**Kick-off: six-axis handling robot, 50 kg**

Our customers build framing lines for vehicle bodies. They need a six-axis industrial robot arm with a bar gripper that carries long, flat body parts between fixtures, three shifts a day. We build industrial robots and plan 2,000 of these a year.

**Work**
- Payload is 50 kg at the flange, gripper included. Its centre lies up to 200 mm out from the flange and 100 mm off its axis.
- Reach is 2,050 mm from the base axis to the wrist centre. The arm must also reach 1,500 mm behind itself without turning its base.
- The base turns at least 320° in all, and the bare flange bends at least 110° either way.
- The three main axes reach 150°/s, the wrist axes 220°/s.
- Parts are 185 mm wide, 20 to 45 mm high, at least 700 mm long and up to 20 kg. They must not drop if air or power fails.
- Placing repeats within ±0.15 mm.

**Surroundings**
- The pedestals exist: four M20 bolts on 430 × 440 mm.
- The tool face follows ISO 9409-1-100-6-M8, as other grippers will be fitted.
- A separate cabinet supplies 400 V drives; the plant has air at 6 bar.
- Protection is IP54. Robots stand close together, so no cable may hang outside between foot and elbow.
- The arm without gripper stays under 650 kg, for the customers' hoists.

**Faults and service**
- A runaway base turn at full speed and load must be stopped mechanically. A part may be sacrificed.
- After a power cut the arm must still know its position.
- The wrist must come off as a unit on the line, without opening any lubricated space.

**Our shop**
We can't grind gear flanks after hardening, so the drives must live with the distortion that hardening leaves.

The designer's answer:

**What the load asks of each axis**

The worst static case is the arm stretched level, with 50 kg centred 375 mm beyond the wrist centre. I estimate the links at 105 kg (lower arm), 74 kg (elbow with motors), 34 kg (forearm) and 21 kg (wrist fork).

- J2: (105 × 0.4 + 74 × 0.9 + 34 × 1.5 + 21 × 1.95 + 50 × 2.275) × 9.8 = 3,080 N·m.
- J3: (34 × 0.6 + 21 × 1.08 + 50 × 1.405) × 9.8 = 1,110 N·m.
- J4 and J5: about 200 N·m. J6: 50 × 9.8 × 0.1 = 49 N·m.

Lifting at 1 g doubles these.

**Reaching forward and over the back**

1. *Serial elbow.* A parallel link would keep the J3 motor low. But at full stretch its parallelogram lies flat and has no lever, so the links would have to be longer. I put the J3 drive at the elbow and accept its weight. Links of 870 and 1,016 mm, with a 170 mm elbow rise and a 150 mm shoulder offset, reach 150 + 870 + √(1,016² + 170²) = 2,050 mm.

2. *Lower arm beside the turret.* The forearm can then swing past it. Stretched backwards, the arm reaches 1,900 − 150 = 1,750 mm.

3. *Wrist motors at the elbow.* At the wrist, motors 178 mm long would stick out between the fixtures and load J2 at 1.9 m. Above J3 they add almost no moment about it. The price is two nested shafts through the forearm.

**Six drives**

4. Cycloidal reducers carry each joint on their own bearings, which a ball bearing helps at J5. Peak torque is 2.5 times rated. J5's 59:1 reducer counts as 60, as its case turns with the joint.

| Axis | Motor | Total ratio | Needed, static | Rated |
|---|---|---|---|---|
| J1 | 5.5 kW | 132 | none | 1,960 N·m |
| J2 | 5.5 kW | 139 | 3,080 | 3,500 |
| J3 | 2.7 kW | 137 | 1,110 | 1,370 |
| J4 | 1 kW | 118 | 200 | 370 |
| J5 | 1 kW | 120 | 200 | 360 |
| J6 | 1 kW | 82 | 49 | 235 |

J2 needs no balancer: it holds the load within its rating, and the doubled 6,160 N·m is under its 8,750 N·m peak. The reducers' tilting moments remain to be confirmed with the supplier.

5. *Unground gear flanks.* Hobbed, case-hardened spur gears sit ahead of the reducers, which divide their backlash. At J1, 0.25 mm on a 130.5 mm radius, divided by 35, is 0.12 mm at the stretched flange. Only the bores are ground.

**A harness that stays inside**

6. J1 and J3 have hollow reducers with the motor set aside on a spur pair, and the cables pass through tubes of 62 and 53 mm bore. J2 keeps its motor on the axis, which saves a gear stage. A cast duct therefore leads the harness round the lower arm and in along the J2 axis from the far side.

7. Clips set at mid travel halve the twist: 180° over 430 mm at J1 and 157° over 360 mm at J3, or about 420 and 440°/m. I specify coder cable good for 500°/m. Four cells keep the absolute coders' counts.

**A wrist that unplugs**

8. Both long shafts end in splines that plug into stub shafts in the wrist. Six M10 screws hold the wrist, and seals close both sides of the joint. The splines also slide by the 0.3 mm that the aluminium forearm outgrows its steel shafts over 35 K.

9. The thinnest place in the J6 drive is the shaft's 9 mm neck. At peak it carries 2.5 × 235 / (41 × 0.85) = 17 N·m and sees 16 × 17,000 / (π × 9³) = 119 MPa. The notch at its ends and fatigue are still to be worked in.

**Stopping a full turn**

10. A fixed lug with a 75 mm crush tube on each side, and the dog that meets it, would take about 220 mm of the circle at 280 mm radius. That is 45° and leaves 315°, under the 320° asked. Instead, a dog under the turret pushes a pin along a channel. At ±182° the pin meets a steel tube that folds: 60 kN × 46 mm = 2.8 kJ, plus about 0.7 kJ of friction, against about 2.8 kJ in the moving arm: ½ × 610 kg·m² × (3.05 rad/s)², with the load centred 200 mm beyond the flange. The tube is then renewed. A runaway motor also pushes on: 2.5 × 1,960 N·m × 46 / 280 = 0.8 kJ, more than the 0.7 kJ to spare, and its rotor's energy comes on top.

**Holding a part without air**

11. Suction cups let go when air fails. Here eight claws reach under the part and carry it. Four padded bars close from the sides, and a cylinder presses the part down. The stations stand 480 mm apart on an 800 mm beam. Pad faces travel from 240 to 180 mm apart, and the presser covers heights of 14 to 54 mm.

12. Each gripper has a 200 N closing spring. If each pad gets all of it, four pads hold 4 × 200 × 0.35 = 280 N along the beam, with friction of 0.35; a 20 kg part weighs 196 N. If the coupled jaws share it, they hold only 140 N.

**Making it**

- Base: grey iron, sand-cast. Turret, lower arm, wrist body and fork: ductile iron castings. The lower arm's 126 × 168 mm waist, with 9 mm walls, sees about 20 MPa in a 1 g lift, so stiffness sets it.
- Elbow housing and forearm: A356-T6, because their weight hangs on J2. The duct is cast A356.
- The faces are milled or turned. The reducers' pilots at J1, J2 and J3 are ground.
- Turret cover and elbow hood: 3 mm ABS, vacuum-formed over one-sided tools, as they carry no load.
- Flat lids, brackets and the gripper's station and valve plates are laser-cut. The long shafts are cut from hardened shafting.
- Bought: motors, reducers, mitre gears, bearings, seals, air cylinders, valves and connectors. The J5 reducer needs a 99 mm O-ring groove outside its carrier screws. The J6 reducer needs an open centre, through which an anvil bears its shaft while the mitre gear is pressed on.

**Putting it together**

1. Screw the J1 reducer under the turret, lower both on the base, and drive the carrier screws from below.
2. Fit the J2 reducer and motor, lower arm and duct.
3. Add the elbow with its J3 drive, then the J4 reducer and forearm.
4. Slide in the nested shafts, splines first, and close the motor plate.
5. Build, shim, grease and run the wrist on the bench; plug it on.
6. Lay the harness, then fit the J1 and wrist motors, which close the way to its clips.
7. Fit the connector plate, sole plate and covers. Master the axes.
8. Fit the gripper and its hoses.

**Check against the brief**

Three changes asked for below, to the base stop, the grippers' air and the gripper's conduits, are not yet drawn in the model that follows; all hold up its release.

- Payload: to be tested. The drive torque suffices, static and at 1 g, with the estimated masses; the reducers' bearings are still to be confirmed. The gripper takes 20 to 24 kg, which leaves at least 26 kg for parts.
- Reach: met, 2,050 mm forward and 1,750 mm behind.
- Travel: met, 360° at the base and ±125° at the bare flange. With this gripper, the valve unit can meet the forearm from roughly 100° of bend, depending on J6; line programs must stay below that.
- Speed: to be tested. The ratios give 175°/s on the main axes and 250 to 355°/s at the wrist if the motors reach 4,100 and 5,000 rpm. Lifting the full load at 150°/s takes 3,080 × 2.62 / 0.85 = 9.5 kW, which the 5.5 kW J2 motor can give only briefly.
- Part sizes: met, with little room. The opened claws stand 190 mm apart, so a 185 mm part passes with 2.5 mm on either side.
- Grip without air or power: not met yet, and to be tested once the check valves are moved. On springs alone a still part is held with 84 N to spare when the beam stands upright, but only if each pad gets 200 N: the supplier must confirm that, or the springs must be stronger. While the robot brakes, the check valves must keep the air in. They sit in the valve unit, so a burst hose beyond it leaves only the springs: the flow control on each gripper's closing port must give way to one with a built-in pilot-operated check valve. That valve lets the jaws open only when it gets air from the opening line, so each gripper also needs a branch in that line and a short pilot hose, whose route clear of the jaws and the part is still to be worked out.
- Repeatability: to be tested.
- Pedestal, tool face, 400 V and 6 bar: met in size, with 24 mm holes on 430 × 440 mm, six M8 on 100 mm, 400 V motors and 10 bar fittings. Whether the M20 bolts hold against the base stop must still be calculated: its 60 kN × 0.28 m = 17 kN·m will rise with the thicker crush tubes asked for below.
- IP54: to be tested.
- No outside cable between foot and elbow: met. Beyond the elbow, the gripper's conduits hang outside. I estimate that they flex to radii of 58 to 68 mm where 90 mm is usual, so they are wearing parts. That stays open: wider loops, or a conduit made for such bends, must be found before release.
- Mass: met by estimate, 560 kg; to be weighed.
- Runaway base turn: not met yet, as the motor's push alone uses up the tube's reserve. The crush tubes need a thicker wall, to be worked out with the rotor's energy, and guide, pin, dog and dowels must bear the higher force. The stop is then to be tested, because the tube's folding force is only calculated. The energy that the J2 buffers and J3 stop can take is also still to be proved.
- Position after a power cut: met while the cells last. How long that is isn't shown; the motor supplier must state the coders' backup current.
- Wrist exchange: met, by six screws and seals on either side.
- 2,000 a year: to be tested; the elbow housing looks the hardest casting to feed, so its first castings should be X-rayed.
- Three shifts a day: not shown. The life of reducers, bearings and gears, and the J2 motor's heating, must be worked out from the customers' cycle.

design.py (build123d, millimetres) builds the pieces and their assembly, and ends with product, the parts list, where each made piece names the folder of its shop programs. Its other words: bodies: what moves as one, the first standing still; joins: how the copies of a body hold; joints: a tree, each at 0 in the pose drawn; stops: copies that meet at the end of a range; couples: gears, screws, belts and cables; followers: pushed along until they touch; order: each copy with the way it comes from, and how far; show: about six seconds of the product at work; stands: false if it is held, hung or bolted down; mounted: what a wall, door or bench holds; pushed: stays until it is moved on; yearly: how many are made in a year; spec: the ratings, loads, sizes and flows of such a product; drives: what moves each axis; tools: tool points with their payload; unit: two parts of one bought reducer or screw; harnesses: wires and cables with their ends, holds and runs, cut to length. Part 1 of 6:

FILE: design.py
"""Six-axis handling robot, 50 kg payload and 2050 mm reach, with a bar gripper.

Each link has a frame of its own: x runs along the link, y along the J2, J3 and J5 axes (to the robot's left), z up.
Round pieces are built about z, and z then counts along their axis as it does in their link.
"""

import functools
import math
from collections import namedtuple

from build123d import *


# ---------------------------------------------------------------- kinds of sizes

Bolts = namedtuple("Bolts", "size circle count length first", defaults=(0.5,))  # first: pitches from the plane's x to the first screw
Gear = namedtuple("Gear", "module teeth")
Spline = namedtuple("Spline", "teeth tips root bore")  # a serration with gaps of 90 degrees; bore: that of its socket
Mitre = namedtuple("Mitre", "module teeth face bore front back hub nose")
Motor = namedtuple("Motor", "side flange spigot bolts stator brake coder shaft shoulder end key_at end_screw plug plug_at")
Flange = namedtuple("Flange", "bolts face seat o_ring")  # face: the joint; seat: where the screws' heads bear
# outer: the case's flange; inner: the carrier's; ways: circle and diameter of the four gaps by which grease passes through the carrier
Reducer = namedtuple("Reducer", "case carrier input bore outer inner ways", defaults=(None,))
# outside, inside: steps (diameter, from, to) along the axis; ramps: (place, smallest diameter) of the outer edges that a seal's lip climbs
Round = namedtuple("Round", "outside inside ramps", defaults=((), ()))
Seat = namedtuple("Seat", "name side at d rise cored fit ground", defaults=(0, False, False))  # a round face or bore; at: middles of its floor
Flat = namedtuple("Flat", "name side at w h rise")  # a milled face
Holes = namedtuple("Holes", "name side at d depth kind", defaults=("drilled",))  # at: mouths; drilled, reamed, tapped or fine

WAYS = {"+X": (1, 0, 0), "-X": (-1, 0, 0), "+Y": (0, 1, 0), "-Y": (0, -1, 0), "+Z": (0, 0, 1), "-Z": (0, 0, -1)}


def facing(side, at=(0, 0, 0)):
    """The plane through a point that looks toward a side (a name or a vector)."""
    if isinstance(side, str):
        return Plane(at, (0, 1, 0) if side[1] == "X" else (1, 0, 0), WAYS[side])
    return Plane(at, z_dir=side)


def polar(radius, angle):
    return radius * math.cos(math.radians(angle)), radius * math.sin(math.radians(angle))


def spots(side, at, offsets):
    """Points beside a point, in the plane that looks toward a side."""
    return [tuple(facing(side, at).from_local_coords((u, v, 0))) for u, v in offsets]


def ring(side, at, bolts):
    """The points of a bolt circle."""
    return spots(side, at, [polar(bolts.circle / 2, (k + bolts.first) * 360 / bolts.count) for k in range(bolts.count)])


def dowel_of(bolts):
    """The diamond pin that clocks a flange: diameter, length, and its angle between two screws."""
    return *((10, 24) if bolts.size > 10 else (6, 16)), 180 + (bolts.first - 0.5) * 360 / bolts.count


def dowel_hole(name, side, at, bolts):
    d, length, angle = dowel_of(bolts)
    return Holes(f"{name} dowel", side, spots(f"+{side[1]}", at, [polar(bolts.circle / 2, angle)]), d, length / 2 + 0.5, "reamed")


def grid(side, at, w, h):
    return spots(side, at, [(u * w / 2, v * h / 2) for u, v in ((1, 1), (-1, 1), (-1, -1), (1, -1))])


def centres(a, b):
    return a.module * (a.teeth + b.teeth) / 2


def tips(gear):
    return gear.module * (gear.teeth + 2)


# ---------------------------------------------------------------- axes and pose

SHOULDER_X, SHOULDER_Z, ARM_L, ELBOW_RISE, FOREARM_L, WRIST_L = 150, 565, 870, 170, 1016, 175
POSE = {"J1": -56, "J2": 35, "J3": -32, "J4": 0, "J5": -58, "J6": -56}  # J3 counts from the horizontal
RANGE = {"J1": (-180, 180), "J2": (-90, 135), "J3": (-160, 280), "J4": (-360, 360), "J5": (-125, 125), "J6": (-360, 360)}
ELBOW_TRAVEL = (-80, 235)  # J2 + J3, the elbow's turn on the lower arm, between the two sides of its stop; with J2 it gives all of J3's range
SPEED = {"J1": 175, "J2": 175, "J3": 175, "J4": 250, "J5": 250, "J6": 355}

# ---------------------------------------------------------------- standard parts

PITCH = {3: 0.5, 4: 0.7, 5: 0.8, 6: 1, 8: 1.25, 10: 1.5, 12: 1.75, 16: 2}
TAP_DRILL = {3: 2.5, 4: 3.3, 5: 4.2, 6: 5, 8: 6.8, 10: 8.5, 12: 10.2, 16: 14}
CLEAR = {3: 3.4, 4: 4.5, 5: 5.5, 6: 6.6, 8: 9, 10: 11, 12: 13.5, 16: 17.5}
CAP_HEAD = {3: (5.5, 2.5), 4: (7, 3), 5: (8.5, 4), 6: (10, 5), 8: (13, 6), 10: (16, 8), 12: (18, 10), 16: (24, 14)}  # ISO 4762: head, key
BUTTON_HEAD = {5: (9.5, 2.75, 3), 6: (10.5, 3.3, 4)}  # ISO 7380: head, height, key
KEYS = {12: (4, 4, 20, 2.5), 14: (5, 5, 14, 3), 17: (5, 5, 14, 3), 24: (8, 7, 25, 4), 25: (5, 5, 14, 3), 32: (10, 8, 40, 5)}  # DIN 6885, by shaft: width, height, length, depth; the hollow 25 takes a small key
CIRCLIPS = {12: (11.5, 1, 3.3), 17: (16.2, 1, 3.8), 25: (24.1, 1.2, 4.4)}  # DIN 471, by shaft: groove, thickness, lug
BORE_CLIP, BORE_CLIP_GROOVE = (65, 2, 7.3), 2.15  # DIN 472, for 62: groove, thickness, lug
BEARINGS = {"6201": (12, 32, 10), "6005": (25, 47, 12), "6007": (35, 62, 14), "6305": (25, 62, 17), "3305": (25, 62, 25.4), "6812": (60, 78, 10)}
NEEDLE_CUP = (12, 16, 10)  # HK1210
SEAL_RING = (12, 16, 3)  # type G, as goes with needle cups
THRUST_CAGE, THRUST_WASHER_T = (12, 26, 2), 1  # AXK1226 and AS1226
THRUST_W = THRUST_CAGE[2] + 2 * THRUST_WASHER_T
SHIM = 1  # DIN 988 packs, chosen at assembly in steps of 0.05
STEADY_BUSH = (12, 15, 12)  # ISO 2795
CUP_PLUG = (9, 5)  # DIN 443; closes the holes by which a casting was screwed to the machine
V_RING = (6, 6.8, 9)  # type A: height, width of its body, fitted width
J1_SEAL, J3_SEAL, J4_SEAL, J5_SEAL, NECK_SEAL = (70, 90, 10), (60, 80, 8), (25, 40, 7), (60, 75, 8), (30, 62, 7)  # DIN 3760
EYE_SHANK = 20.5  # DIN 580 M12
PORT, PORT_SHANK = 10, 5.5  # M10x1 grease ports and their DIN 71412 nipples
TAPER_PLUG_L = 8  # DIN 906, set with thread sealant: every plug seals in its thread, and needs no face
PLAY = 0.04  # off every pilot: h7 in H7
TIGHT = 0.02  # on pressed bearing rings, bushes and hubs
DIAMOND_PLAY, DIAMOND_LAND, DIAMOND_FLANK = 0.1, 0.2, 30  # the head of a diamond pin: off its diameter; its lands, as a share of that; degrees
LEAD_IN, RAMP = 0.5, 20  # at 45 degrees on every edge; degrees, where a seal passes
BACKLASH = {1.5: 0.15, 2: 0.2, 3: 0.25}  # of a mesh, by module, half of it off each gear; the centres of J1 may close by 0.34, of J3 by 0.27
O_CORD, O_GROOVE = 2, (2.7, 1.55)
RUNNING = 0.05  # a side, between the parts of a unit
CLIP_W, CLIP_WALL, CLIP_FOOT, CLIP_REACH = 15, 2.8, 2, 9  # cushioned cable clips, M6
THROAT_WALL, THROAT_L = 2, 12  # nylon bushes that keep the harness off the edges of the J1 and J3 tubes
MAIN_BUNDLE, ARM_BUNDLE, CONDUIT_D, AIR_LINE_D = 25, 20, 25, 11
BULKHEAD, BULKHEAD_OUT, BULKHEAD_IN, AIR_TUBE = 16, 18, 20, 6  # M16x1.5 air unions
TOOL_SOCKET, TOOL_PLUG = 20, (32, 38, 66)  # an M23 socket with an M20x1.5 shank; its plug's gland, which takes the conduit: diameter, from, to
NUTS = {6: (10, 5.2), 12: (18, 6), 16: (24, 8), 20: (30, 10)}  # ISO 4032 and ISO 4035: across flats, height
WASHERS = {6: (6.4, 12, 1.6)}  # ISO 7089: bore, outside, thickness
ZERO_MARK = (8, 12, 0.5)  # stick-on plates with one engraved line

# ---------------------------------------------------------------- motors

MAIN_MOTOR = Motor(174, 18, 114.3, Bolts(12, 200, 4, 35), 160, 200, 245, 32, 10, 62, 37, 8, "M40", (14, 60))
ELBOW_MOTOR = Motor(130, 13, 110, Bolts(8, 145, 4, 25), 150, 185, 222, 24, 8, 40, 25, 6, "M23", (28, 132))
WRIST_MOTOR = Motor(90, 9, 80, Bolts(6, 100, 4, 16), 112, 146, 178, 14, 6, 32, 20, 5, "M12 power", (21, 75))
SPIGOT_H, SOCKET_H, CODER_D, END_WASHER_T, MOTOR_BEARING_W = 5, 12, 92, 3, 12
SOCKETS = {"M40": (36, 16), "M23": (23, 12), "M12 power": (14, 9), "M12": (12, 9), "M8": (8, 7)}  # bore and depth

# ---------------------------------------------------------------- J1, heights above the floor

BASE_L, BASE_W, BASE_H, BASE_WALL = 535, 550, 165, 9
PLINTH_H, TOWER_H, TOWER_W, FOOT_H, BASE_WEB = 112, 150, 104, 32, 138
BOX_END, BOX_W, BOX_H = -345, 320, 158  # the connector box
ANCHORS, EYES = (430, 440), (250, 470)
BASE_HOLDS, HOLD_RECESS = (386, 396), (14, 10)  # in the solid feet, hold the casting on the machine
STOCK = 3  # on cast faces that are machined
J1_CARRIER, J1_CASE, J1_ROOF, J1_TUBE_END, J1_MOTOR_SEAT = 160, 238, 304, 324, 337
J1_REDUCER = Reducer([(368, BASE_H + 3, J1_CASE), (310 - PLAY, J1_CASE, J1_CASE + 12)], [(260 - PLAY, J1_CARRIER, 246)], [(110 - PLAY, 183, 276)], 76,
                     Flange(Bolts(12, 340, 14, 45), J1_CASE, J1_CASE - 28, 315), Flange(Bolts(16, 210, 12, 45), J1_CARRIER, BASE_WEB, 170), (150, 16))
J1_GEAR, J1_PINION, J1_GEAR_BOLTS = Gear(3, 87), Gear(3, 23), Bolts(6, 93, 6, 20)
J1_MOTOR_AT = polar(centres(J1_GEAR, J1_PINION), 256)
J1_GEAR_BLANK = Round([(tips(J1_GEAR), 273, 297)], [(110, 273, 276), (76, 276, 286), (220, 286, 297)])
J1_PINION_BLANK = Round([(50, 10, 38), (tips(J1_PINION), 38, 66)], [(32, 10, 66)])
J1_TUBE = Round([(104, BASE_WEB - 6, BASE_WEB), (70 - PLAY, BASE_WEB, J1_TUBE_END)], [(62, BASE_WEB - 6, J1_TUBE_END)], [(J1_TUBE_END, 66)])
J1_TUBE_BOLTS = Bolts(6, 88, 4, 16)
J1_DRAIN, DRAIN_PORT, DRAIN_BOSS_H = (205, 0, 149), 12, 164  # grease goes in at the turret, down through the reducer and out at the base's front
LOCATORS = [(245, 250, 0), (-245, -250, 0)]  # for two dowels in the stand

STOP_AT, STOP_GUIDE, STOP_FOOT, STOP_WALL, STOP_TRAVEL, STOP_PLAY = (-280, 0, 160), (100, 314, 50), (50, 50, 40), 12, 43, 0.3
CRUSH_D, CRUSH_WALL, CRUSH_L, CRUSH_FLOOR, CRUSH_STROKE = 30, 2.5, 75, 8, 46
CRUSH_TUBE = Round([(CRUSH_D, 0, CRUSH_L)], [(CRUSH_D - 2 * CRUSH_WALL, CRUSH_FLOOR, CRUSH_L)])
CRUSH_TUBE_CUTS = [Holes("screw", "-Z", [(0, 0, 0)], 6, CRUSH_FLOOR + 2, "tapped")]
STOP_PIN_D, STOP_PIN_H, CHANNEL_END = 36, J1_CASE - STOP_AT[2], STOP_TRAVEL + STOP_FOOT[1] / 2 + CRUSH_L
STOP_ROW, STOP_SCREW_SEAT, SHEAR_DOWEL = 37, 27, (16, 40)  # hardened dowels take the blow, in guide and dog
SHEAR_HOLE = 16.2  # guide and dog slip over their two dowels, which are pressed into base and turret
STOP_SCREWS, STOP_DOWELS = [(u * STOP_ROW, v * 110) for u in (-1, 1) for v in (-1, 1)], [(u * STOP_ROW, 0) for u in (-1, 1)]
CRUSH_SCREWS = [(side, (0, WAYS[side][1] * (CHANNEL_END + STOP_WALL), STOP_FOOT[2] / 2)) for side in ("-Y", "+Y")]
STOP_GUIDE_CUTS = [
    Seat("counterbores", "+Z", [(*at, STOP_SCREW_SEAT) for at in STOP_SCREWS], 19, STOP_GUIDE[2] - STOP_SCREW_SEAT),
    Holes("screws", "+Z", [(*at, STOP_SCREW_SEAT) for at in STOP_SCREWS], CLEAR[12], STOP_SCREW_SEAT + 1),
    Holes("dowels", "-Z", [(*at, 0) for at in STOP_DOWELS], SHEAR_HOLE, SHEAR_DOWEL[1] / 2 + 1, "reamed"),
    *[Seat("spot face", side, [at], 14, STOCK) for side, at in CRUSH_SCREWS],
    *[Holes("tube screws", side, [at], CLEAR[6], STOP_WALL + 1) for side, at in CRUSH_SCREWS],
]

# The base has a cast floor. Its hatch, by which J1 is screwed on and wired, is shut by a plate on a gasket, clear of the stand
SOLE_AT, SOLE_SIZE, SOLE_WINDOW, SOLE_RIM = (-43, 0, 9), (412, 324, 18), (372, 284, 30), 26
SOLE_SCREWS = [(u * 97, v * 152) for u in range(-2, 3) for v in (-1, 1)] + [(u * 196, v * 51) for u in (-1, 1) for v in (-1, 1)]

PLATE_AT, PLATE_SIZE, PLATE_WINDOW, PLATE_T, GASKET_T = (BOX_END, 0, 80), (300, 140), (264, 104), 5, 1.7
PLATE_SCREWS = [(u, v) for u in (-141, -47, 47, 141) for v in (-61, 61)]
POWER_AT, SIGNAL_AT, AIR_AT, EARTH_AT, BATTERY_AT = (-55, 27), (-30, -27), (-88, -27), (-118, -36), (74, 0)
PANEL_SOCKETS = {"Power": (POWER_AT, (112, 35), (130, 32)), "Signal": (SIGNAL_AT, (48, 35), (70, 32))}  # sizes 24B and 6B: place, cut-out, screws
SOCKET_BACK, LUG_T = 24, 1
BATTERY_CASE, BATTERY_LID_T, BATTERY_SCREWS, LEAD_HOLE = (92, 66, 18), 3, (80, 40), 10
CELL_D, CELL_L, CELL_PITCH = 14.3, 50.3, 15  # IEC LR6
BOARD_SIZE, BOARD_SCREWS, BOARD_T, STANDOFF_H = (100, 90), (88, 78), 1.6, 20
BASE_CLIP, BASE_EARTH = (-140, 26, 66), (-215, 95, 100)

BASE_CUTS = [
    Flat("sole", "-Z", (-40, 0, 0), 660, 590, STOCK),
    Seat("screw face", "-Z", [(0, 0, BASE_WEB)], 244, STOCK, 64),
    Seat("O-ring seat", "-Z", [(0, 0, BASE_WEB + O_GROOVE[1])], J1_SEAL[0] + 2 * O_GROOVE[0], O_GROOVE[1], 64),
    Seat("top face", "+Z", [(0, 0, BASE_H)], 384, STOCK, 254),
    Seat("carrier pilot", "+Z", [(0, 0, J1_CARRIER)], 260, BASE_H - J1_CARRIER, 64, True, ground=True),
    Seat("tube bore", "+Z", [(0, 0, BASE_WEB - 1)], 70, J1_CARRIER - BASE_WEB + 1, 64, True),
    Seat("anchor seats", "+Z", grid("+Z", (0, 0, FOOT_H), *ANCHORS), 44, STOCK),
    Holes("anchor holes for M20", "+Z", grid("+Z", (0, 0, FOOT_H), *ANCHORS), 24, FOOT_H + 1),
    Holes("holding holes", "+Z", grid("+Z", (0, 0, FOOT_H + STOCK), *BASE_HOLDS), 9, FOOT_H + 2 * STOCK + 1),
    Holes("holding holes", "-Z", grid("+Z", (0, 0, -STOCK), *BASE_HOLDS), *HOLD_RECESS),
    Holes("carrier screws", "+Z", ring("+Z", (0, 0, J1_CARRIER), J1_REDUCER.inner.bolts), CLEAR[16], J1_CARRIER - BASE_WEB + 1),
    Holes("eye bolts", "+Z", grid("+Z", (0, 0, PLINTH_H), *EYES), 12, 24, "tapped"),
    Holes("tube screws", "-Z", ring("+Z", (0, 0, BASE_WEB), J1_TUBE_BOLTS), 6, 12, "tapped"),
    Holes("plate screws", "-X", spots("+X", PLATE_AT, PLATE_SCREWS), 6, 14, "tapped"),
    Holes("clip and earth screws", "-Z", [BASE_CLIP, BASE_EARTH], 6, 14, "tapped"),
    Flat("sole plate face", "-Z", SOLE_AT, SOLE_SIZE[0] + 6, SOLE_SIZE[1] + 6, STOCK),
    Holes("sole plate screws", "-Z", spots("+Z", SOLE_AT, SOLE_SCREWS), 6, 10, "tapped"),
    Flat("stop face", "+Z", STOP_AT, STOP_GUIDE[0] + 24, STOP_GUIDE[1] + 24, STOCK),
    Holes("stop screws", "+Z", spots("+Z", STOP_AT, STOP_SCREWS), 12, 21, "tapped"),
    Holes("stop dowels", "+Z", spots("+Z", STOP_AT, STOP_DOWELS), SHEAR_DOWEL[0], SHEAR_DOWEL[1] / 2, "reamed"),
    Holes("locating holes", "-Z", LOCATORS, 12, 16, "reamed"),
    dowel_hole("carrier", "+Z", (0, 0, J1_CARRIER), J1_REDUCER.inner.bolts),
    Holes("drain well", "+Z", [(J1_REDUCER.ways[0] / 2, 0, J1_CARRIER)], DRAIN_PORT - 2, J1_CARRIER - J1_DRAIN[2] - 1),
    Holes("drain", "+X", [J1_DRAIN], DRAIN_PORT - 1, J1_DRAIN[0] - (J1_REDUCER.ways[0] - DRAIN_PORT) / 2),
    Holes("drain port", "+X", [J1_DRAIN], DRAIN_PORT, 12, "fine"),
]

# ---------------------------------------------------------------- turret and J2

TURRET_WALL, HULL_R, COVER_T, RIM_W, RIM_T = 9, 24, 3, 17, 16
TABLE = [(0, J1_CASE - STOCK), (412, J1_CASE - STOCK), (412, 258), (384, 274), (318, 280), (296, 315), (116, 315), (110, 322), (0, 322)]  # (diameter, height)
J1_BATH = [(0, 200), (304, 200), (304, 258), (284, 264), (278, J1_ROOF), (76, J1_ROOF), (76, 330), (0, 330)]
HULL = [  # the turret's facets: outward direction, a point
    ((0, 0, 1), (0, 0, 674)), ((-0.34, 0.12, 1), (-150, -250, 636)), ((0, -1, -0.04), (0, -312, 640)), ((-0.2, -1, 0), (-120, -266, 0)),
    ((-1, -0.07, 0), (-180, -50, 0)), ((1, -0.14, 0.12), (250, -230, 600)), ((0, 1, 0), (0, 16, 0)), ((0, 0, -1), (0, 0, 262)),
    ((0, -0.5, -1), (0, -170, 262)), ((1, 0, -0.6), (176, 0, 262)), ((0.75, -1, -0.8), (200, -303, 400)), ((0.5, -0.5, -1), (160, -160, 262)), ((-0.5, -0.5, -1), (-144, -144, 262))]
CHAMBER = [((0, 0, 1), (0, 0, 580)), ((0, 0, -1), (0, 0, 266)), ((-1, 0, 0), (-176, 0, 0)), ((0, 1, 0), (0, 49, 0)), ((0, -1, 0), (0, -60, 0)), ((1, 0, 0.36), (61, 0, 300))]
RIM, COVER_SCREWS = Plane((50, -290, 372), (0.77, -0.13, 0), (-0.13, -0.77, 0.62)), 16  # the cover's sloping joint
SCOOP_AT, SCOOP_R = (334, -454, 435), 200  # the hollow in the cover's lower front corner
J2_MOTOR_SEAT, J2_BACK, J2_FLOOR, J2_CASE, J2_CARRIER, ARM_WEB = -40, -33, -12, 20, 100, 125  # along y
J2_RING = [(0, J2_BACK), (312, J2_BACK), (340, -16), (340, J2_CASE + STOCK), (0, J2_CASE + STOCK)]
J2_REDUCER = Reducer([(284 - PLAY, -8, J2_CASE), (325, J2_CASE, 42), (280, 42, 86)], [(245 - PLAY, -4, J2_CARRIER)], [(54, J2_MOTOR_SEAT + MAIN_MOTOR.shoulder, 84)], 0,
                     Flange(Bolts(10, 304, 16, 40), J2_CASE, 42, 286), Flange(Bolts(16, 180, 12, 50), J2_CARRIER, ARM_WEB, 154), (110, 16))
J2_HOLDS = [(SHOULDER_X, J2_BACK, SHOULDER_Z - 108), (SHOULDER_X - 108, J2_BACK, SHOULDER_Z)]  # hold the casting on the machine, and are plugged
J2_INLET = ("+X", (SHOULDER_X + J2_RING[3][0] / 2, J2_FLOOR + 2, SHOULDER_Z))  # grease goes in at the ring, through the reducer and out of the arm's hub
J2_INLET_L = 45  # the drill ends in a cast dimple
BUFFER_D, BUFFER_H, BUFFER_STUD = 50, 30, 28
BUFFERS = [((0.54, 0, 1), (170, 122, 327)), ((0.3, 0, 1), (33, 82, 394))]  # direction and seat of the J2 stops, square to the flanks of the arm's root
BUFFER_POSTS = [BUFFERS[0][0], WAYS["+Z"]]  # the way each post leans
TURRET_PORTS = [(84, 66, 320), (118, 44, 320)]  # J1's grease inlet and its vent
BREATHER_AT, BREATHER, BAY_PORT = (-80, 38, 584), (40, 18), (-176, 22, 349)  # the closed motor bay breathes through a membrane, and has a plugged port for an air purge
TURRET_RIBS = [(-8, 6, [(170, 264, 0), (244, 264, 0), (232, 305, 60), (232, 364, 0), (170, 364, 0)]),  # y from, y to, corners: over the dog,
               (-58, -48, [(-160, 258, 0), (-194, 258, 0), (-177, 348, 0), (-160, 348, 0)])]  # and behind the bay
DOG_AT, DOG_W, DOG_T, DOG_SCREWS, DOG_DOWELS = (228, 0, J1_CASE), 130, 25, [(-14, -20), (-14, 20)], [(0, -46), (0, 46)]
DOG_HALF = [(-38, DOG_W / 2, 6), (22, DOG_W / 2, 14), (22, 22, 12), (72, 11, 6)]  # x, y, corner radius; the tongue's flank lies square to the channel at the end of the stroke
DOG_CUTS = [
    Holes("screws", "+Z", [(*at, DOG_T) for at in DOG_SCREWS], CLEAR[12], DOG_T + 1),
    Holes("vents", "-Z", [(*at, 0) for at in DOG_DOWELS], 12, DOG_T + 1),  # smaller than the dowels, which so can't drop out
    Holes("dowels", "-Z", [(*at, 0) for at in DOG_DOWELS], SHEAR_HOLE, SHEAR_DOWEL[1] / 2 + 0.5, "reamed"),
]
TABLE_HOLES = [(*polar(197, a), 275) for a in (20, 75, 105, 160)]  # hold the casting on the machine
RESTS, REST = (("-Y", (70, -318, 312), 100), ("+Y", (0, 208, 257), 24)), (60, 44)  # pads that the casting lies on while J2 is machined
REST_RAMP = ((70, -234, 290), (70, -318, 332))  # along which the outer pad is then milled down to the hull
TURRET_CLIP = (-64, 0, 542)  # high in the bay, so that the harness twists over 430 mm along J1: 420 degrees a metre
DUCT_AT, DUCT_W, DUCT_WALL, DUCT_SCREWS = (-95, 53, 372), 96, 6, (124, 80)
DUCT_FLANGE, DUCT_INNER, DUCT_OUTER, LID_T = (146, 102, 10), 266, 334, 3
DUCT_SLOPE = math.degrees(math.atan2(SHOULDER_Z - DUCT_AT[2], SHOULDER_X - DUCT_AT[0]))
DUCT_L = math.hypot(SHOULDER_Z - DUCT_AT[2], SHOULDER_X - DUCT_AT[0])
DUCT_LID = Plane(((SHOULDER_X + DUCT_AT[0]) / 2, DUCT_OUTER, (SHOULDER_Z + DUCT_AT[2]) / 2), (SHOULDER_X - DUCT_AT[0], 0, SHOULDER_Z - DUCT_AT[2]), (0, 1, 0))
DUCT_LID_SIZE = (DUCT_L + 126, 126, 44)
DUCT_CLIP = tuple(DUCT_LID.from_local_coords((-40, 23, -44)))
DUCT_ACCESS = (DUCT_AT[0] + DUCT_SCREWS[0] / 2, DUCT_INNER + DUCT_WALL, DUCT_AT[2] + DUCT_SCREWS[1] / 2)  # the driver's way to the flange screw that the duct covers
DUCT_LID_SCREWS = [(u * DUCT_L / 2, v * 56) for u in (-1, -1 / 3, 1 / 3, 1) for v in (-1, 1)]
DUCT_THREADS, LEG_THREADS = (-150, 0, 150), [(-118, 210), (-100, 210)]  # for the user's cable clips, along the duct's back and on its leg; screws shut them


def on_j2(y):
    return SHOULDER_X, y, SHOULDER_Z


TURRET_CUTS = [
    Seat("J1 face", "-Z", [(0, 0, J1_CASE)], 426, STOCK, 304),
    Seat("J1 pilot", "-Z", [(0, 0, J1_CASE + 13)], 310, 13, 304, True, ground=True),
    Seat("seal bore", "-Z", [(0, 0, J1_ROOF + J1_SEAL[2])], J1_SEAL[1], J1_SEAL[2], 76, True),
    Flat("dog face", "-Z", DOG_AT, 76, DOG_W + 20, STOCK),
    Flat("J1 motor face", "+Z", (*J1_MOTOR_AT, J1_MOTOR_SEAT), 180, 180, STOCK),
    Seat("J1 motor pilot", "+Z", [(*J1_MOTOR_AT, J1_MOTOR_SEAT - 6)], MAIN_MOTOR.spigot, 6, 84, True, ground=True),
    Seat("J2 face", "+Y", [on_j2(J2_CASE)], 342, STOCK, 278),
    Seat("J2 pilot", "+Y", [on_j2(-9)], 284, J2_CASE + 9, 278, True, ground=True),
    Flat("duct face", "+Y", DUCT_AT, 156, 112, STOCK),
    Flat("J2 motor face", "-Y", on_j2(J2_MOTOR_SEAT), 178, 178, STOCK),
    Seat("J2 motor pilot", "-Y", [on_j2(J2_MOTOR_SEAT + 6)], MAIN_MOTOR.spigot, 6, 108, True),
    Holes("holding holes", "-Y", ring("+Y", on_j2(J2_MOTOR_SEAT - STOCK), MAIN_MOTOR.bolts), CUP_PLUG[0], J2_FLOOR - J2_MOTOR_SEAT + STOCK + 1, "reamed"),
    Holes("table holes", "+Z", TABLE_HOLES, 9, 42),
    Holes("J1 case screws", "-Z", ring("+Z", (0, 0, J1_CASE), J1_REDUCER.outer.bolts), 12, 20, "tapped"),
    Holes("dog screws", "-Z", spots("+Z", DOG_AT, DOG_SCREWS), 12, 22, "tapped"),
    Holes("dog dowels", "-Z", spots("+Z", DOG_AT, DOG_DOWELS), SHEAR_DOWEL[0], SHEAR_DOWEL[1] / 2, "reamed"),
    Holes("J1 motor screws", "+Z", ring("+Z", (*J1_MOTOR_AT, J1_MOTOR_SEAT), MAIN_MOTOR.bolts), 12, 20, "tapped"),
    Holes("J1 grease ports", "+Z", TURRET_PORTS, PORT, 19, "fine"),
    Holes("breather", "+Z", [BREATHER_AT], PORT, 16, "fine"),
    Holes("purge port", "-X", [BAY_PORT], DRAIN_PORT, TURRET_WALL + 2, "fine"),
    Holes("J2 case screws", "+Y", ring("+Y", on_j2(J2_CASE), J2_REDUCER.outer.bolts), 10, 21, "tapped"),
    Holes("duct screws", "+Y", grid("+Y", DUCT_AT, *DUCT_SCREWS), 8, 23, "tapped"),
    Holes("J2 motor screws", "-Y", ring("+Y", on_j2(J2_MOTOR_SEAT), MAIN_MOTOR.bolts), 12, 20, "tapped"),
    Holes("holding threads", "-Y", J2_HOLDS, PORT, 24, "fine"),
    Holes("J2 grease way", J2_INLET[0], [J2_INLET[1]], PORT - 1, J2_INLET_L),
    Holes("J2 grease inlet", J2_INLET[0], [J2_INLET[1]], PORT, 9, "fine"),
    dowel_hole("J1 case", "-Z", (0, 0, J1_CASE), J1_REDUCER.outer.bolts),
    dowel_hole("J2 case", "+Y", on_j2(J2_CASE), J2_REDUCER.outer.bolts),
    Holes("clip screw", "-Y", [TURRET_CLIP], 6, 12, "tapped"),
    Holes("equipment holes", "-Y", [(SHOULDER_X + x, J2_BACK, SHOULDER_Z + 136) for x in (-30, 30)], 8, 12, "tapped"),
    *[Holes("equipment holes", (x, 0, z), [(SHOULDER_X + x, 2, SHOULDER_Z + z)], 8, 12, "tapped") for x, z in (polar(J2_RING[3][0] / 2, angle) for angle in (90, 112.5))],
    *[Holes("buffer studs", way, [at], 10, BUFFER_STUD + 3, "tapped") for way, at in BUFFERS],
]

# ---------------------------------------------------------------- lower arm

ARM_WALL, ARM_LID, ARM_DRAFT, ARM_EDGE = 9, 245, 3, 4
# Rows of eight-sided sections: x, y from, y to, half height, inner and outer chamfer
ARM_ROWS = [(92, 102, 240, 72, 20, 26), (122, 102, 242, 121, 20, 26), (218, 102, 260, 102, 20, 30), (350, 128, 267, 90, 24, 30), (520, 139, 265, 84, 24, 30),
            (660, 150, 254, 84, 22, 26), (760, 166, 244, 95, 10, 16), (856, 169, 238, 109, 6, 8)]
ROOT_ROWS = [(48, 66, 176, 155, 6, 12), (198, 66, 176, 110, 8, 8), (224, 107, 172, 98, 20, 8)]  # the block that steps down from the shoulder hub to the shank
SHANK_ROOM = [(96, 132, 226, 56, 15, 21), (128, 111, 233, 110, 15, 21)]
ROOT_ROOM = [(100, 76, 167, 108, 8, 8), (191, 76, 167, 101, 8, 8), (216, 116, 163, 89, 16, 8)]
HUB_LUG, HUB_LUG_W = [(-150, 158, 0), (-166, 158, 0), (-170, 142, 8), (-195, 140, 6), (-195, 112, 6), (-170, 110, 8), (-166, 94, 0), (-150, 94, 0)], 56  # x, y, corner radius
HUB_LUG_THREADS = [(-195, 126, z) for z in (-14, 14)]  # for the stop block with which a user narrows J2's range
SHOULDER_HUB = [(0, 52), (318, 57), (328, 68), (328, 166), (302, 181), (262, 186), (252, ARM_LID + STOCK), (0, ARM_LID + STOCK)]
J3_TUBE_END, J3_CASE, J3_ARM, J3_CARRIER, J3_WEB, TOP_LID = 36, 112, 162, 167, 183, 252  # along y
ELBOW_HUB = [(0, J3_ARM - STOCK), (214, J3_ARM - STOCK), (224, 170), (224, 234), (204, TOP_LID + STOCK), (0, TOP_LID + STOCK)]
SHOULDER_WELL, ELBOW_WELL, CABLE_EYE = 216, 168, 84
SHOULDER_LID_BOLTS, ELBOW_LID_BOLTS = Bolts(6, 234, 8, 12), Bolts(6, 186, 6, 12)
HATCH_AT, HATCH, HATCH_WINDOW = (420, 272, 0), (180, 100), (144, 64)
HATCH_SCREWS = [(-81, 0), (81, 0), (-30, 41), (30, 41), (-30, -41), (30, -41)]
ARM_CLIP, ARM_EARTH = (420, 180, 23), (470, 160, -18)
J3_REDUCER = Reducer([(200 - PLAY, J3_CASE - 12, J3_CASE), (242, J3_CASE, 136), (202, 136, 158)], [(170 - PLAY, 103, J3_CARRIER)], [(92 - PLAY, 77, 150)], 64,
                     Flange(Bolts(8, 222, 16, 40), J3_CASE, 136, 205), Flange(Bolts(10, 140, 12, 35), J3_CARRIER, J3_WEB, 122), (114, 6))
J3_TUBE = Round([(60 - PLAY, J3_TUBE_END, J3_WEB), (88, J3_WEB, J3_WEB + 5)], [(53, J3_TUBE_END, J3_WEB + 5)], [(J3_TUBE_END, 56)])
J3_TUBE_BOLTS = Bolts(5, 75, 4, 12)
ARM_OUTLETS = [("-Z", (0, 107, -164), 98), ("+X", (ARM_L + 112, 175, 0), 60)]  # for the grease of J2 and J3: side, mouth, depth
# The J3 stop is a tongue under five of the reducer's screws, which meets a sleeved lug on the arm from either side
STOP_LUG, STOP_SLEEVE = (ARM_L - 150, 150, 0), (32, 50, 16)
STOP_PLATE_T, STOP_PLATE_SCREWS, STOP_TONGUE = 10, range(-3, 2), (48, 165)
WEB_HOLES = spots("+Y", (0, ARM_WEB + STOCK, 0), [(0, 50), (0, -50), (-50, 0)])  # hold the casting on the machine
NECK_HOLES, NECK_WALLS = spots("+Y", (690, 256, 0), [(0, 36), (0, -36)]), (("-Y", 155), ("+Y", 251))  # the same, and the mouths of their plugs
ARM_CUTS = [
    Seat("J2 pilot", "-Y", [(0, J2_CARRIER, 0)], 245, 9, 150, True, ground=True),
    Seat("J3 face", "-Y", [(ARM_L, J3_ARM, 0)], 222, STOCK, 164),
    Seat("J3 pilot", "-Y", [(ARM_L, J3_CARRIER, 0)], 170, J3_CARRIER - J3_ARM, 54, True, ground=True),
    Seat("tube bore", "-Y", [(ARM_L, J3_WEB + STOCK + 1, 0)], 60, J3_WEB + STOCK + 1 - J3_CARRIER, 54, True),
    Seat("shoulder lid face", "+Y", [(0, ARM_LID, 0)], 258, STOCK, SHOULDER_WELL),
    Seat("J2 screw seats", "+Y", ring("+Y", (0, ARM_WEB, 0), J2_REDUCER.inner.bolts), 28, STOCK),
    Flat("hatch face", "+Y", HATCH_AT, HATCH[0] + 10, HATCH[1] + 10, STOCK),
    Seat("elbow lid face", "+Y", [(ARM_L, TOP_LID, 0)], 212, STOCK, ELBOW_WELL),
    Seat("J3 screw face", "+Y", [(ARM_L, J3_WEB, 0)], 162, STOCK, 54),
    Seat("O-ring seat", "+Y", [(ARM_L, J3_WEB - O_GROOVE[1], 0)], J3_SEAL[0] + 2 * O_GROOVE[0], O_GROOVE[1], 54),
    Holes("web holes", "+Y", WEB_HOLES, CUP_PLUG[0], 26, "reamed"),
    Holes("neck holes", "+Y", NECK_HOLES, CUP_PLUG[0], 110, "reamed"),
    Holes("J2 carrier screws", "+Y", ring("+Y", (0, ARM_WEB, 0), J2_REDUCER.inner.bolts), CLEAR[16], ARM_WEB - J2_CARRIER + 1),
    Holes("J3 carrier screws", "+Y", ring("+Y", (ARM_L, J3_WEB, 0), J3_REDUCER.inner.bolts), CLEAR[10], J3_WEB - J3_CARRIER + 1),
    Holes("tube screws", "+Y", ring("+Y", (ARM_L, J3_WEB, 0), J3_TUBE_BOLTS), 5, 9, "tapped"),
    Holes("shoulder lid screws", "+Y", ring("+Y", (0, ARM_LID, 0), SHOULDER_LID_BOLTS), 6, 12, "tapped"),
    Holes("elbow lid screws", "+Y", ring("+Y", (ARM_L, TOP_LID, 0), ELBOW_LID_BOLTS), 6, 12, "tapped"),
    Holes("hatch screws", "+Y", spots("+Y", HATCH_AT, HATCH_SCREWS), 6, 12, "tapped"),
    Holes("clip and earth screws", "+Y", [ARM_CLIP, ARM_EARTH], 6, 14, "tapped"),
    dowel_hole("J2 carrier", "-Y", (0, J2_CARRIER, 0), J2_REDUCER.inner.bolts),
    dowel_hole("J3 carrier", "-Y", (ARM_L, J3_CARRIER, 0), J3_REDUCER.inner.bolts),
    Holes("stop lug threads", "-X", HUB_LUG_THREADS, 10, 18, "tapped"),
    Holes("J3 grease well", "-Y", [(ARM_L + J3_REDUCER.ways[0] / 2, J3_CARRIER, 0)], J3_REDUCER.ways[1], 8),
    *[cut for side, at, depth in ARM_OUTLETS for cut in (Holes("grease ways", side, [at], PORT - 1, depth), Holes("grease outlets", side, [at], PORT, 12, "fine"))],
]

# ---------------------------------------------------------------- elbow housing

ELBOW_WALL, DECK, ELBOW_FRONT, ELBOW_SIDE = 7, 84, 138, -197
J3_MOTOR_SEAT, J3_FLOOR = 35, 56
J3_GEAR, J3_PINION, J3_GEAR_BOLTS = Gear(2, 95), Gear(2, 25), Bolts(5, 78, 6, 16)
J3_MOTOR_X, J3_MOTOR_Z = polar(centres(J3_GEAR, J3_PINION), 188)
J3_GEAR_BLANK = Round([(tips(J3_GEAR), 62, 80)], [(160, 62, 69), (64, 69, 77), (92, 77, 80)])
J3_PINION_BLANK = Round([(38, 8, 25), (tips(J3_PINION), 25, 47)], [(24, 8, 41), (33, 41, 47)])
J3_DRUM, J3_THROAT = [(0, 48), (220, 48), (220, 84), (248, 88), (248, J3_CASE + STOCK), (0, J3_CASE + STOCK)], 85
TEARDROP, SIDE_RIM, SIDE_SCREWS = [((-127, -17), 107), ((32, -66), 48)], (13, 16), 7  # centre (x, z) and radius of each end; the rim's width and depth
CHEEK_R, CHEEK = 42, [  # the bulge over the harness: outward direction and a point of each facet
    ((0, -1, 0), (0, -188, 0)), ((0.25, -0.8, 1), (60, -188, 52)), ((1, -1, -0.15), (98, -188, 40)), ((1, 0, 0), (ELBOW_FRONT, 0, 0)), ((0, 0, -1), (0, 0, -108)),
    ((0, 0, 1), (0, 0, 190)), ((-1, 0, 0), (-135, 0, 0)), ((0, 1, 0), (0, 110, 0))]
MOTOR_FACE, GEARBOX_FACE, GEARBOX_EDGE, J4_CASE, J4_CARRIER = 49, 64, 106, 172, 242  # along x
GEARBOX_TOP, GEARBOX_LEFT, GEARBOX_RIGHT, GEARBOX_BEVEL = 306, 108, -152, 38
SEAM_SLOPE, SEAM_RIM_T, HOOD_R, HOOD_DRAFT, HOOD_SCREWS = 39, 14, 50, 0.08, 20
SEAM = Plane((76, 0, GEARBOX_TOP), (polar(1, SEAM_SLOPE)[0], 0, polar(1, SEAM_SLOPE)[1]), (polar(1, SEAM_SLOPE + 90)[0], 0, polar(1, SEAM_SLOPE + 90)[1]))  # the hood's sloping joint
SEAM_RIM = [(RIM_W, GEARBOX_LEFT + RIM_W, 50), (-366, GEARBOX_LEFT + RIM_W, 64), (-366, GEARBOX_RIGHT - RIM_W, 64), (-157, GEARBOX_RIGHT - RIM_W, 100), (RIM_W, -130, 60)]  # in that plane
CROWN = [  # the facets that hood and housing share between their two sides
    ((0, 0, 1), (0, 0, GEARBOX_TOP)), ((0, -1, 0.36), (0, -116, GEARBOX_TOP)), ((-0.55, 0, 1), (-86, 0, GEARBOX_TOP)), ((-1, 0, 0.17), (-201, 0, DECK)),
    ((0, 0, -1), (0, 0, -40)), ((1, 0, 0), (200, 0, 0))]
SIDE_RIB, RIM_BOSS = ((28, GEARBOX_RIGHT, 152), 110, 12, 4), ((-72, GEARBOX_RIGHT, 160), 34, 9)  # place and sizes
MOTOR_PLATE = [(-110, 297, 41), (99, 297, 41), (99, 142, 32), (-4, 92, 32), (-143, 92, 38), (-143, 205, 41)]  # y, z, corner radius
GEAR_ROOM = [(-99, 282, 27), (84, 282, 27), (84, 153, 18), (-4, 108, 24), (-128, 108, 24), (-128, 202, 27)]  # the wrist gearbox's bath
MOTOR_PLATE_SCREWS = [(-36, 290), (36, 290), (92, 258), (92, 168), (-14, 100), (-102, 100), (-136, 190), (-117, 255)]
MOTOR_PLATE_DOWELS = [(56, 130), (-136, 140)]  # a round one and a diamond pin
WRIST_GEAR, WRIST_PINION, J4_GEAR_BOLTS = Gear(1.5, 72), Gear(1.5, 36), Bolts(4, 62, 6, 20)
WRIST_MOTORS = {axis: (polar(centres(WRIST_GEAR, WRIST_PINION), angle)[0], ELBOW_RISE + polar(centres(WRIST_GEAR, WRIST_PINION), angle)[1]) for axis, angle in (("J4", 197), ("J5", 124), ("J6", 56))}
PINION_ENDS = {"J4": 75, "J5": 55, "J6": 34}  # from the motor's face
PINION_BLANKS = {axis: Round([(26, 6, end - 14), (tips(WRIST_PINION), end - 14, end)], [(14, 6, end)]) for axis, end in PINION_ENDS.items()}
J4_BOSS = [(0, 128), (222, 128), (214, 150), (206, 156), (204, J4_CASE + STOCK), (0, J4_CASE + STOCK)]
COLLAR_END = 300
J4_REDUCER = Reducer([(160 - PLAY, J4_CASE - 26, J4_CASE), (200, J4_CASE, 200), (168, 200, 221)], [(136, 149, 222), (172, 222, J4_CARRIER)], [(76 - PLAY, 124, 215)], 36,
                     Flange(Bolts(6, 187, 16, 40), J4_CASE, 200, 165), Flange(Bolts(6, 158, 16, 70), J4_CARRIER, COLLAR_END + WASHERS[6][2], 130))
END_FLOAT = 0.1  # both long shafts are located in the elbow, and slide in the wrist's splines as the forearm warms: 0.3 for 35 K
J4_BEARING, J5_GEAR_BACK, J6_GEAR_BACK = 112, 91, GEARBOX_FACE + END_FLOAT
J5_HUB, J6_GEAR_FRONT = (J5_GEAR_BACK + 3, J4_BEARING - END_FLOAT - CIRCLIPS[25][1]), J5_GEAR_BACK - THRUST_W - SHIM
J4_GEAR_BLANK = Round([(tips(WRIST_GEAR), 110, 127)], [(41, 110, J4_BEARING), (47, J4_BEARING, 124), (76, 124, 127)])
J5_GEAR_BLANK = Round([(tips(WRIST_GEAR), J5_GEAR_BACK, 103), (38, 103, J5_HUB[1])], [(36, J5_GEAR_BACK, J5_HUB[0]), (25, *J5_HUB)])
J6_GEAR_BLANK = Round([(18, J6_GEAR_BACK, 67), (26, 67, 70), (tips(WRIST_GEAR), 70, 82), (26, 82, J6_GEAR_FRONT)], [(12 - TIGHT, J6_GEAR_BACK, J6_GEAR_FRONT)])

MOTOR_PLATE_CUTS = [  # x and y are the elbow's y and z
    *[Seat("motor pilot", "-Z", [(*at, MOTOR_FACE + 6)], WRIST_MOTOR.spigot, 6, 0, True) for at in WRIST_MOTORS.values()],
    Seat("pinion ways", "-Z", [(*at, GEARBOX_FACE + 0.5) for at in WRIST_MOTORS.values()], 62, GEARBOX_FACE - MOTOR_FACE - 5.5),
    Seat("counterbores", "-Z", [(*at, MOTOR_FACE + 7) for at in MOTOR_PLATE_SCREWS], 11, 7),
    Seat("bearing seat", "+Z", [(0, ELBOW_RISE, GEARBOX_FACE - 10)], 32, 10, 0, True),
    Seat("shaft end", "+Z", [(0, ELBOW_RISE, GEARBOX_FACE - 13)], 24, 3),
    Holes("screws", "-Z", [(*at, MOTOR_FACE) for at in MOTOR_PLATE_SCREWS], CLEAR[6], GEARBOX_FACE - MOTOR_FACE + 1),
    Holes("dowels", "+Z", [(*at, GEARBOX_FACE) for at in MOTOR_PLATE_DOWELS], 6, 8, "reamed"),
    Holes("motor screws", "-Z", [spot for at in WRIST_MOTORS.values() for spot in ring("+Z", (*at, MOTOR_FACE), WRIST_MOTOR.bolts)], 6, 9, "tapped"),
]
PANEL_AT, PANEL_SIZE, PANEL_WINDOW, PANEL_SCREWS, PANEL_PORTS = (ELBOW_FRONT, 0, -18), (80, 90), (56, 70, 12), (68, 78), [(-12, 19), (8, -15)]
ELBOW_CLIP = (19, -130, -13)  # at the far side of the bay, so that the harness twists over 360 mm along J3: 440 degrees a metre
J3_HOLDS = [(-22, J3_FLOOR - 12, -72), (56, J3_FLOOR - 12, -52)]  # hold the casting on the machine, and are plugged
J3_INLET = ("-Z", (0, 72, -J3_DRUM[1][0] / 2))  # grease goes in at the drum, through the reducer and out of the arm's tip
GEARBOX_PORTS = [(146, -112, 124), (146, 66, 264)]
ELBOW_CUTS = [
    Seat("J3 face", "+Y", [(0, J3_CASE, 0)], 250, STOCK, 195),
    Seat("J3 pilot", "+Y", [(0, J3_THROAT, 0)], 200, J3_CASE - J3_THROAT, 195, True, ground=True),  # bored right through to the gear's room
    Seat("seal bore", "+Y", [(0, J3_FLOOR - J3_SEAL[2], 0)], J3_SEAL[1], J3_SEAL[2], 66, True),
    Flat("side rim", "-Y", (-76, ELBOW_SIDE, -17), 340, 230, STOCK),
    Flat("J3 motor face", "-Y", (J3_MOTOR_X, J3_MOTOR_SEAT, J3_MOTOR_Z), 132, 132, STOCK),
    Seat("J3 motor pilot", "-Y", [(J3_MOTOR_X, J3_MOTOR_SEAT + 6, J3_MOTOR_Z)], ELBOW_MOTOR.spigot, 6, 62, True, ground=True),
    Seat("J4 face", "+X", [(J4_CASE, 0, ELBOW_RISE)], 210, STOCK, 154),
    Seat("J4 pilot", "+X", [(J4_CASE - 27, 0, ELBOW_RISE)], 160, 27, 154, True),
    Holes("J3 case screws", "+Y", ring("+Y", (0, J3_CASE, 0), J3_REDUCER.outer.bolts), 8, 18, "tapped"),
    Holes("J3 motor screws", "-Y", ring("+Y", (J3_MOTOR_X, J3_MOTOR_SEAT, J3_MOTOR_Z), ELBOW_MOTOR.bolts), 8, 14, "tapped"),
    Holes("holding threads", "-Y", J3_HOLDS, PORT, 15, "fine"),
    Holes("J3 grease inlet", J3_INLET[0], [J3_INLET[1]], PORT, 10, "fine"),
    dowel_hole("J3 case", "+Y", (0, J3_CASE, 0), J3_REDUCER.outer.bolts),
    dowel_hole("J4 case", "+X", (J4_CASE, 0, ELBOW_RISE), J4_REDUCER.outer.bolts),
    Holes("J4 case screws", "+X", ring("+X", (J4_CASE, 0, ELBOW_RISE), J4_REDUCER.outer.bolts), 6, 14, "tapped"),
    Holes("gearbox grease ports", "+X", GEARBOX_PORTS, PORT, 30, "fine"),
    Holes("panel screws", "+X", grid("+X", PANEL_AT, *PANEL_SCREWS), 5, 10, "tapped"),
    Holes("motor plate screws", "-X", spots("+X", (GEARBOX_FACE, 0, 0), MOTOR_PLATE_SCREWS), 6, 14, "tapped"),
    Holes("motor plate dowels", "-X", spots("+X", (GEARBOX_FACE, 0, 0), MOTOR_PLATE_DOWELS), 6, 10, "reamed"),
    Holes("clip screw", "+Z", [ELBOW_CLIP], 6, 14, "tapped"),
    Holes("equipment threads", "+X", [(ELBOW_FRONT, -70, z) for z in (-38, 30)], 5, ELBOW_WALL + 2, "tapped"),
    Holes("equipment hole", "-Y", [(RIM_BOSS[0][0], GEARBOX_RIGHT - RIM_BOSS[2], RIM_BOSS[0][2])], 8, 10, "tapped"),
]

# ---------------------------------------------------------------- forearm and its shafts, along x from the J3 axis

WRIST_FACE = -180  # from the wrist centre
FOREARM_END, COLLAR_D, FOREARM_PILOT, WRIST_PILOT, WRIST_FLANGE_D = FOREARM_L + WRIST_FACE, 178, 120, 76, 134
FOREARM = [(COLLAR_D, J4_CARRIER), (COLLAR_D, COLLAR_END), (141, COLLAR_END), (140, 330), (134, 690), (126, 725), (94, 790), (92, 806), (WRIST_FLANGE_D, 812), (WRIST_FLANGE_D, FOREARM_END)]
FOREARM_ROOM = [(100, 200), (100, 254), (126, 279), (120, 688), (112, 722), (78, 786), (56, 801), (56, 880)]
FOREARM_ROOT = J4_CARRIER - 4
FOREARM_SPIGOTS = [(FOREARM_PILOT - PLAY, FOREARM_ROOT, J4_CARRIER), (WRIST_PILOT - PLAY, FOREARM_END, FOREARM_END + 7)]
CARRIER_SEAT = Seat("seal carrier's seat", "-X", [(FOREARM_ROOT + 10, 0, 0)], 106, 10, FOREARM_ROOM[0][0], True)
J4_SEAL_FLOOR = FOREARM_ROOT + J4_SEAL[2]
SEAL_CARRIER = Round([(CARRIER_SEAT.d + 4 * TIGHT, FOREARM_ROOT, FOREARM_ROOT + CARRIER_SEAT.rise)],
                     [(J4_SEAL[1], FOREARM_ROOT, J4_SEAL_FLOOR), (30, J4_SEAL_FLOOR, FOREARM_ROOT + CARRIER_SEAT.rise)])  # shuts the elbow's grease out of the forearm
WRIST_BOLTS, DRIVER_WAY = Bolts(10, 114, 6, 50, 0), 12
WRIST_SCREWS = [polar(WRIST_BOLTS.circle / 2, side * angle) for side in (1, -1) for angle in (60, 90, 120)]  # between the fork's cheeks, where a driver reaches them on a finished wrist
MOUTH_BEARING = 804  # carries the long shafts' front ends, also while the wrist is off
MOUTH_SEAT = Seat("mouth bearing's seat", "+X", [(MOUTH_BEARING, 0, 0)], BEARINGS["6305"][1], FOREARM_SPIGOTS[1][2] - MOUTH_BEARING, FOREARM_ROOM[-1][0], True)
MOUTH_GROOVE = (BORE_CLIP[0], MOUTH_BEARING + BEARINGS["6305"][2], MOUTH_BEARING + BEARINGS["6305"][2] + BORE_CLIP_GROOVE)
STRAP_X, STRAP_W, STRAP_D, STRAP_TURN, STRAP_CLIP = 318, 12, 146, -17, (428, 0, 84)
HOLDER_SEAT = ((0, *polar(1, 90 + STRAP_TURN)), (STRAP_CLIP[0], *polar(69.2, 90 + STRAP_TURN)))
HOSE_POST = ("+Z", (690, 0, 78))
GUIDE_POST = ("+Y", (590, 80, 0))
J5_MITRE_PINION = Mitre(2, 28, 10, 25, 43.2, 62, 46, 36)
J5_MITRE_GEAR = Mitre(2, 28, 10, 17, 23, 41, 40, 28)
J6_MITRE = Mitre(2, 17, 7, 12 - TIGHT, 14, 35, 26, 19)  # every hub of the J6 train is pressed on, and keyed
J5_MITRE_SEAT, J6_MITRE_SEAT = J5_MITRE_GEAR.back + SHIM, J6_MITRE.back + SHIM  # a shim behind each mitre gear sets its mounting distance
J6_MITRE_KEY, J6_NOSE = (J6_MITRE.front + J6_MITRE.back) / 2, J6_MITRE.front - 3
NOSE_BEARING = -J5_MITRE_PINION.back - SHIM - BEARINGS["3305"][2]  # from the wrist centre
# The long shafts end in splines, which plug into two stub shafts of the wrist; a neck behind the teeth lets the cutter run out
J5_SPLINE, J5_TEETH, J6_SPLINE, J6_TEETH = Spline(12, 22.5, 20.7, 21), (838, 858), Spline(12, 11.5, 9.5, 10), (871, 885)
SPLINE_NECK, SPLINE_BACKLASH, SPLINE_TIP_PLAY = 8, 0.06, 0.2
J5_SHAFT_END, J5_SHAFT_BORE, J5_NECK, J6_NECK = J5_TEETH[1], 14, (20.5, J5_TEETH[0] - SPLINE_NECK, J5_TEETH[0]), (9, J6_TEETH[0] - SPLINE_NECK, J6_TEETH[0])
J5_SHAFT_ENDS, CUP_SEAT, BUSH_SEAT = (("-Z", J5_GEAR_BACK), ("+Z", J5_SHAFT_END)), 1 + NEEDLE_CUP[2] + SEAL_RING[2], 162  # the seats' depths, from each end
J5_SHAFT = Round([(25, J5_GEAR_BACK, J5_NECK[1]), J5_NECK, (J5_SPLINE.tips, *J5_TEETH)],
                 [(16 - TIGHT, J5_GEAR_BACK, J5_GEAR_BACK + CUP_SEAT), (J5_SHAFT_BORE, J5_GEAR_BACK + CUP_SEAT, J5_SHAFT_END - CUP_SEAT), (16 - TIGHT, J5_SHAFT_END - CUP_SEAT, J5_SHAFT_END)],
                 [(J5_NECK[1], J5_NECK[0])])  # only its ramp and plain shank touch the J4 seal
J5_SHAFT_CUTS = [cut for side, z in J5_SHAFT_ENDS for cut in (Holes("way to the bush", side, [(0, 0, z)], STEADY_BUSH[1] + 0.5, BUSH_SEAT - STEADY_BUSH[2] - 2),
                                                             Holes("bush seat", side, [(0, 0, z)], STEADY_BUSH[1], BUSH_SEAT, "reamed"))]
J5_SHAFT_KEYS, J5_SHAFT_CLIPS = [round(sum(J5_HUB) / 2)], (J5_HUB[0] - CIRCLIPS[25][1], J5_HUB[1])
TAIL_BEARING = J6_GEAR_BACK - BEARINGS["6201"][2]
J6_SHAFT = Round([(12, TAIL_BEARING - 2.5, J6_NECK[1]), J6_NECK, (J6_SPLINE.tips, *J6_TEETH)], ramps=[(J6_NECK[1], J6_NECK[0])])
J6_SHAFT_KEYS, J6_SHAFT_CLIPS = [round((J6_GEAR_BACK + J6_GEAR_FRONT) / 2)], [TAIL_BEARING - CIRCLIPS[12][1]]
NECK_SEAL_AT, NECK_BEARING, STUB_FLOOR, J5_STUB_END = 868, 880, 896, FOREARM_L - J6_MITRE_SEAT - THRUST_W
STUB_WASHER, CHIP_ROOM = (12.2, 18, 1), 5  # bronze, under the J6 stub's head; ahead of the broach
STUB_COLLAR, J6_STUB_HEAD = (40, NECK_BEARING + BEARINGS["6007"][2], 900), STUB_FLOOR - STUB_WASHER[2] - RUNNING
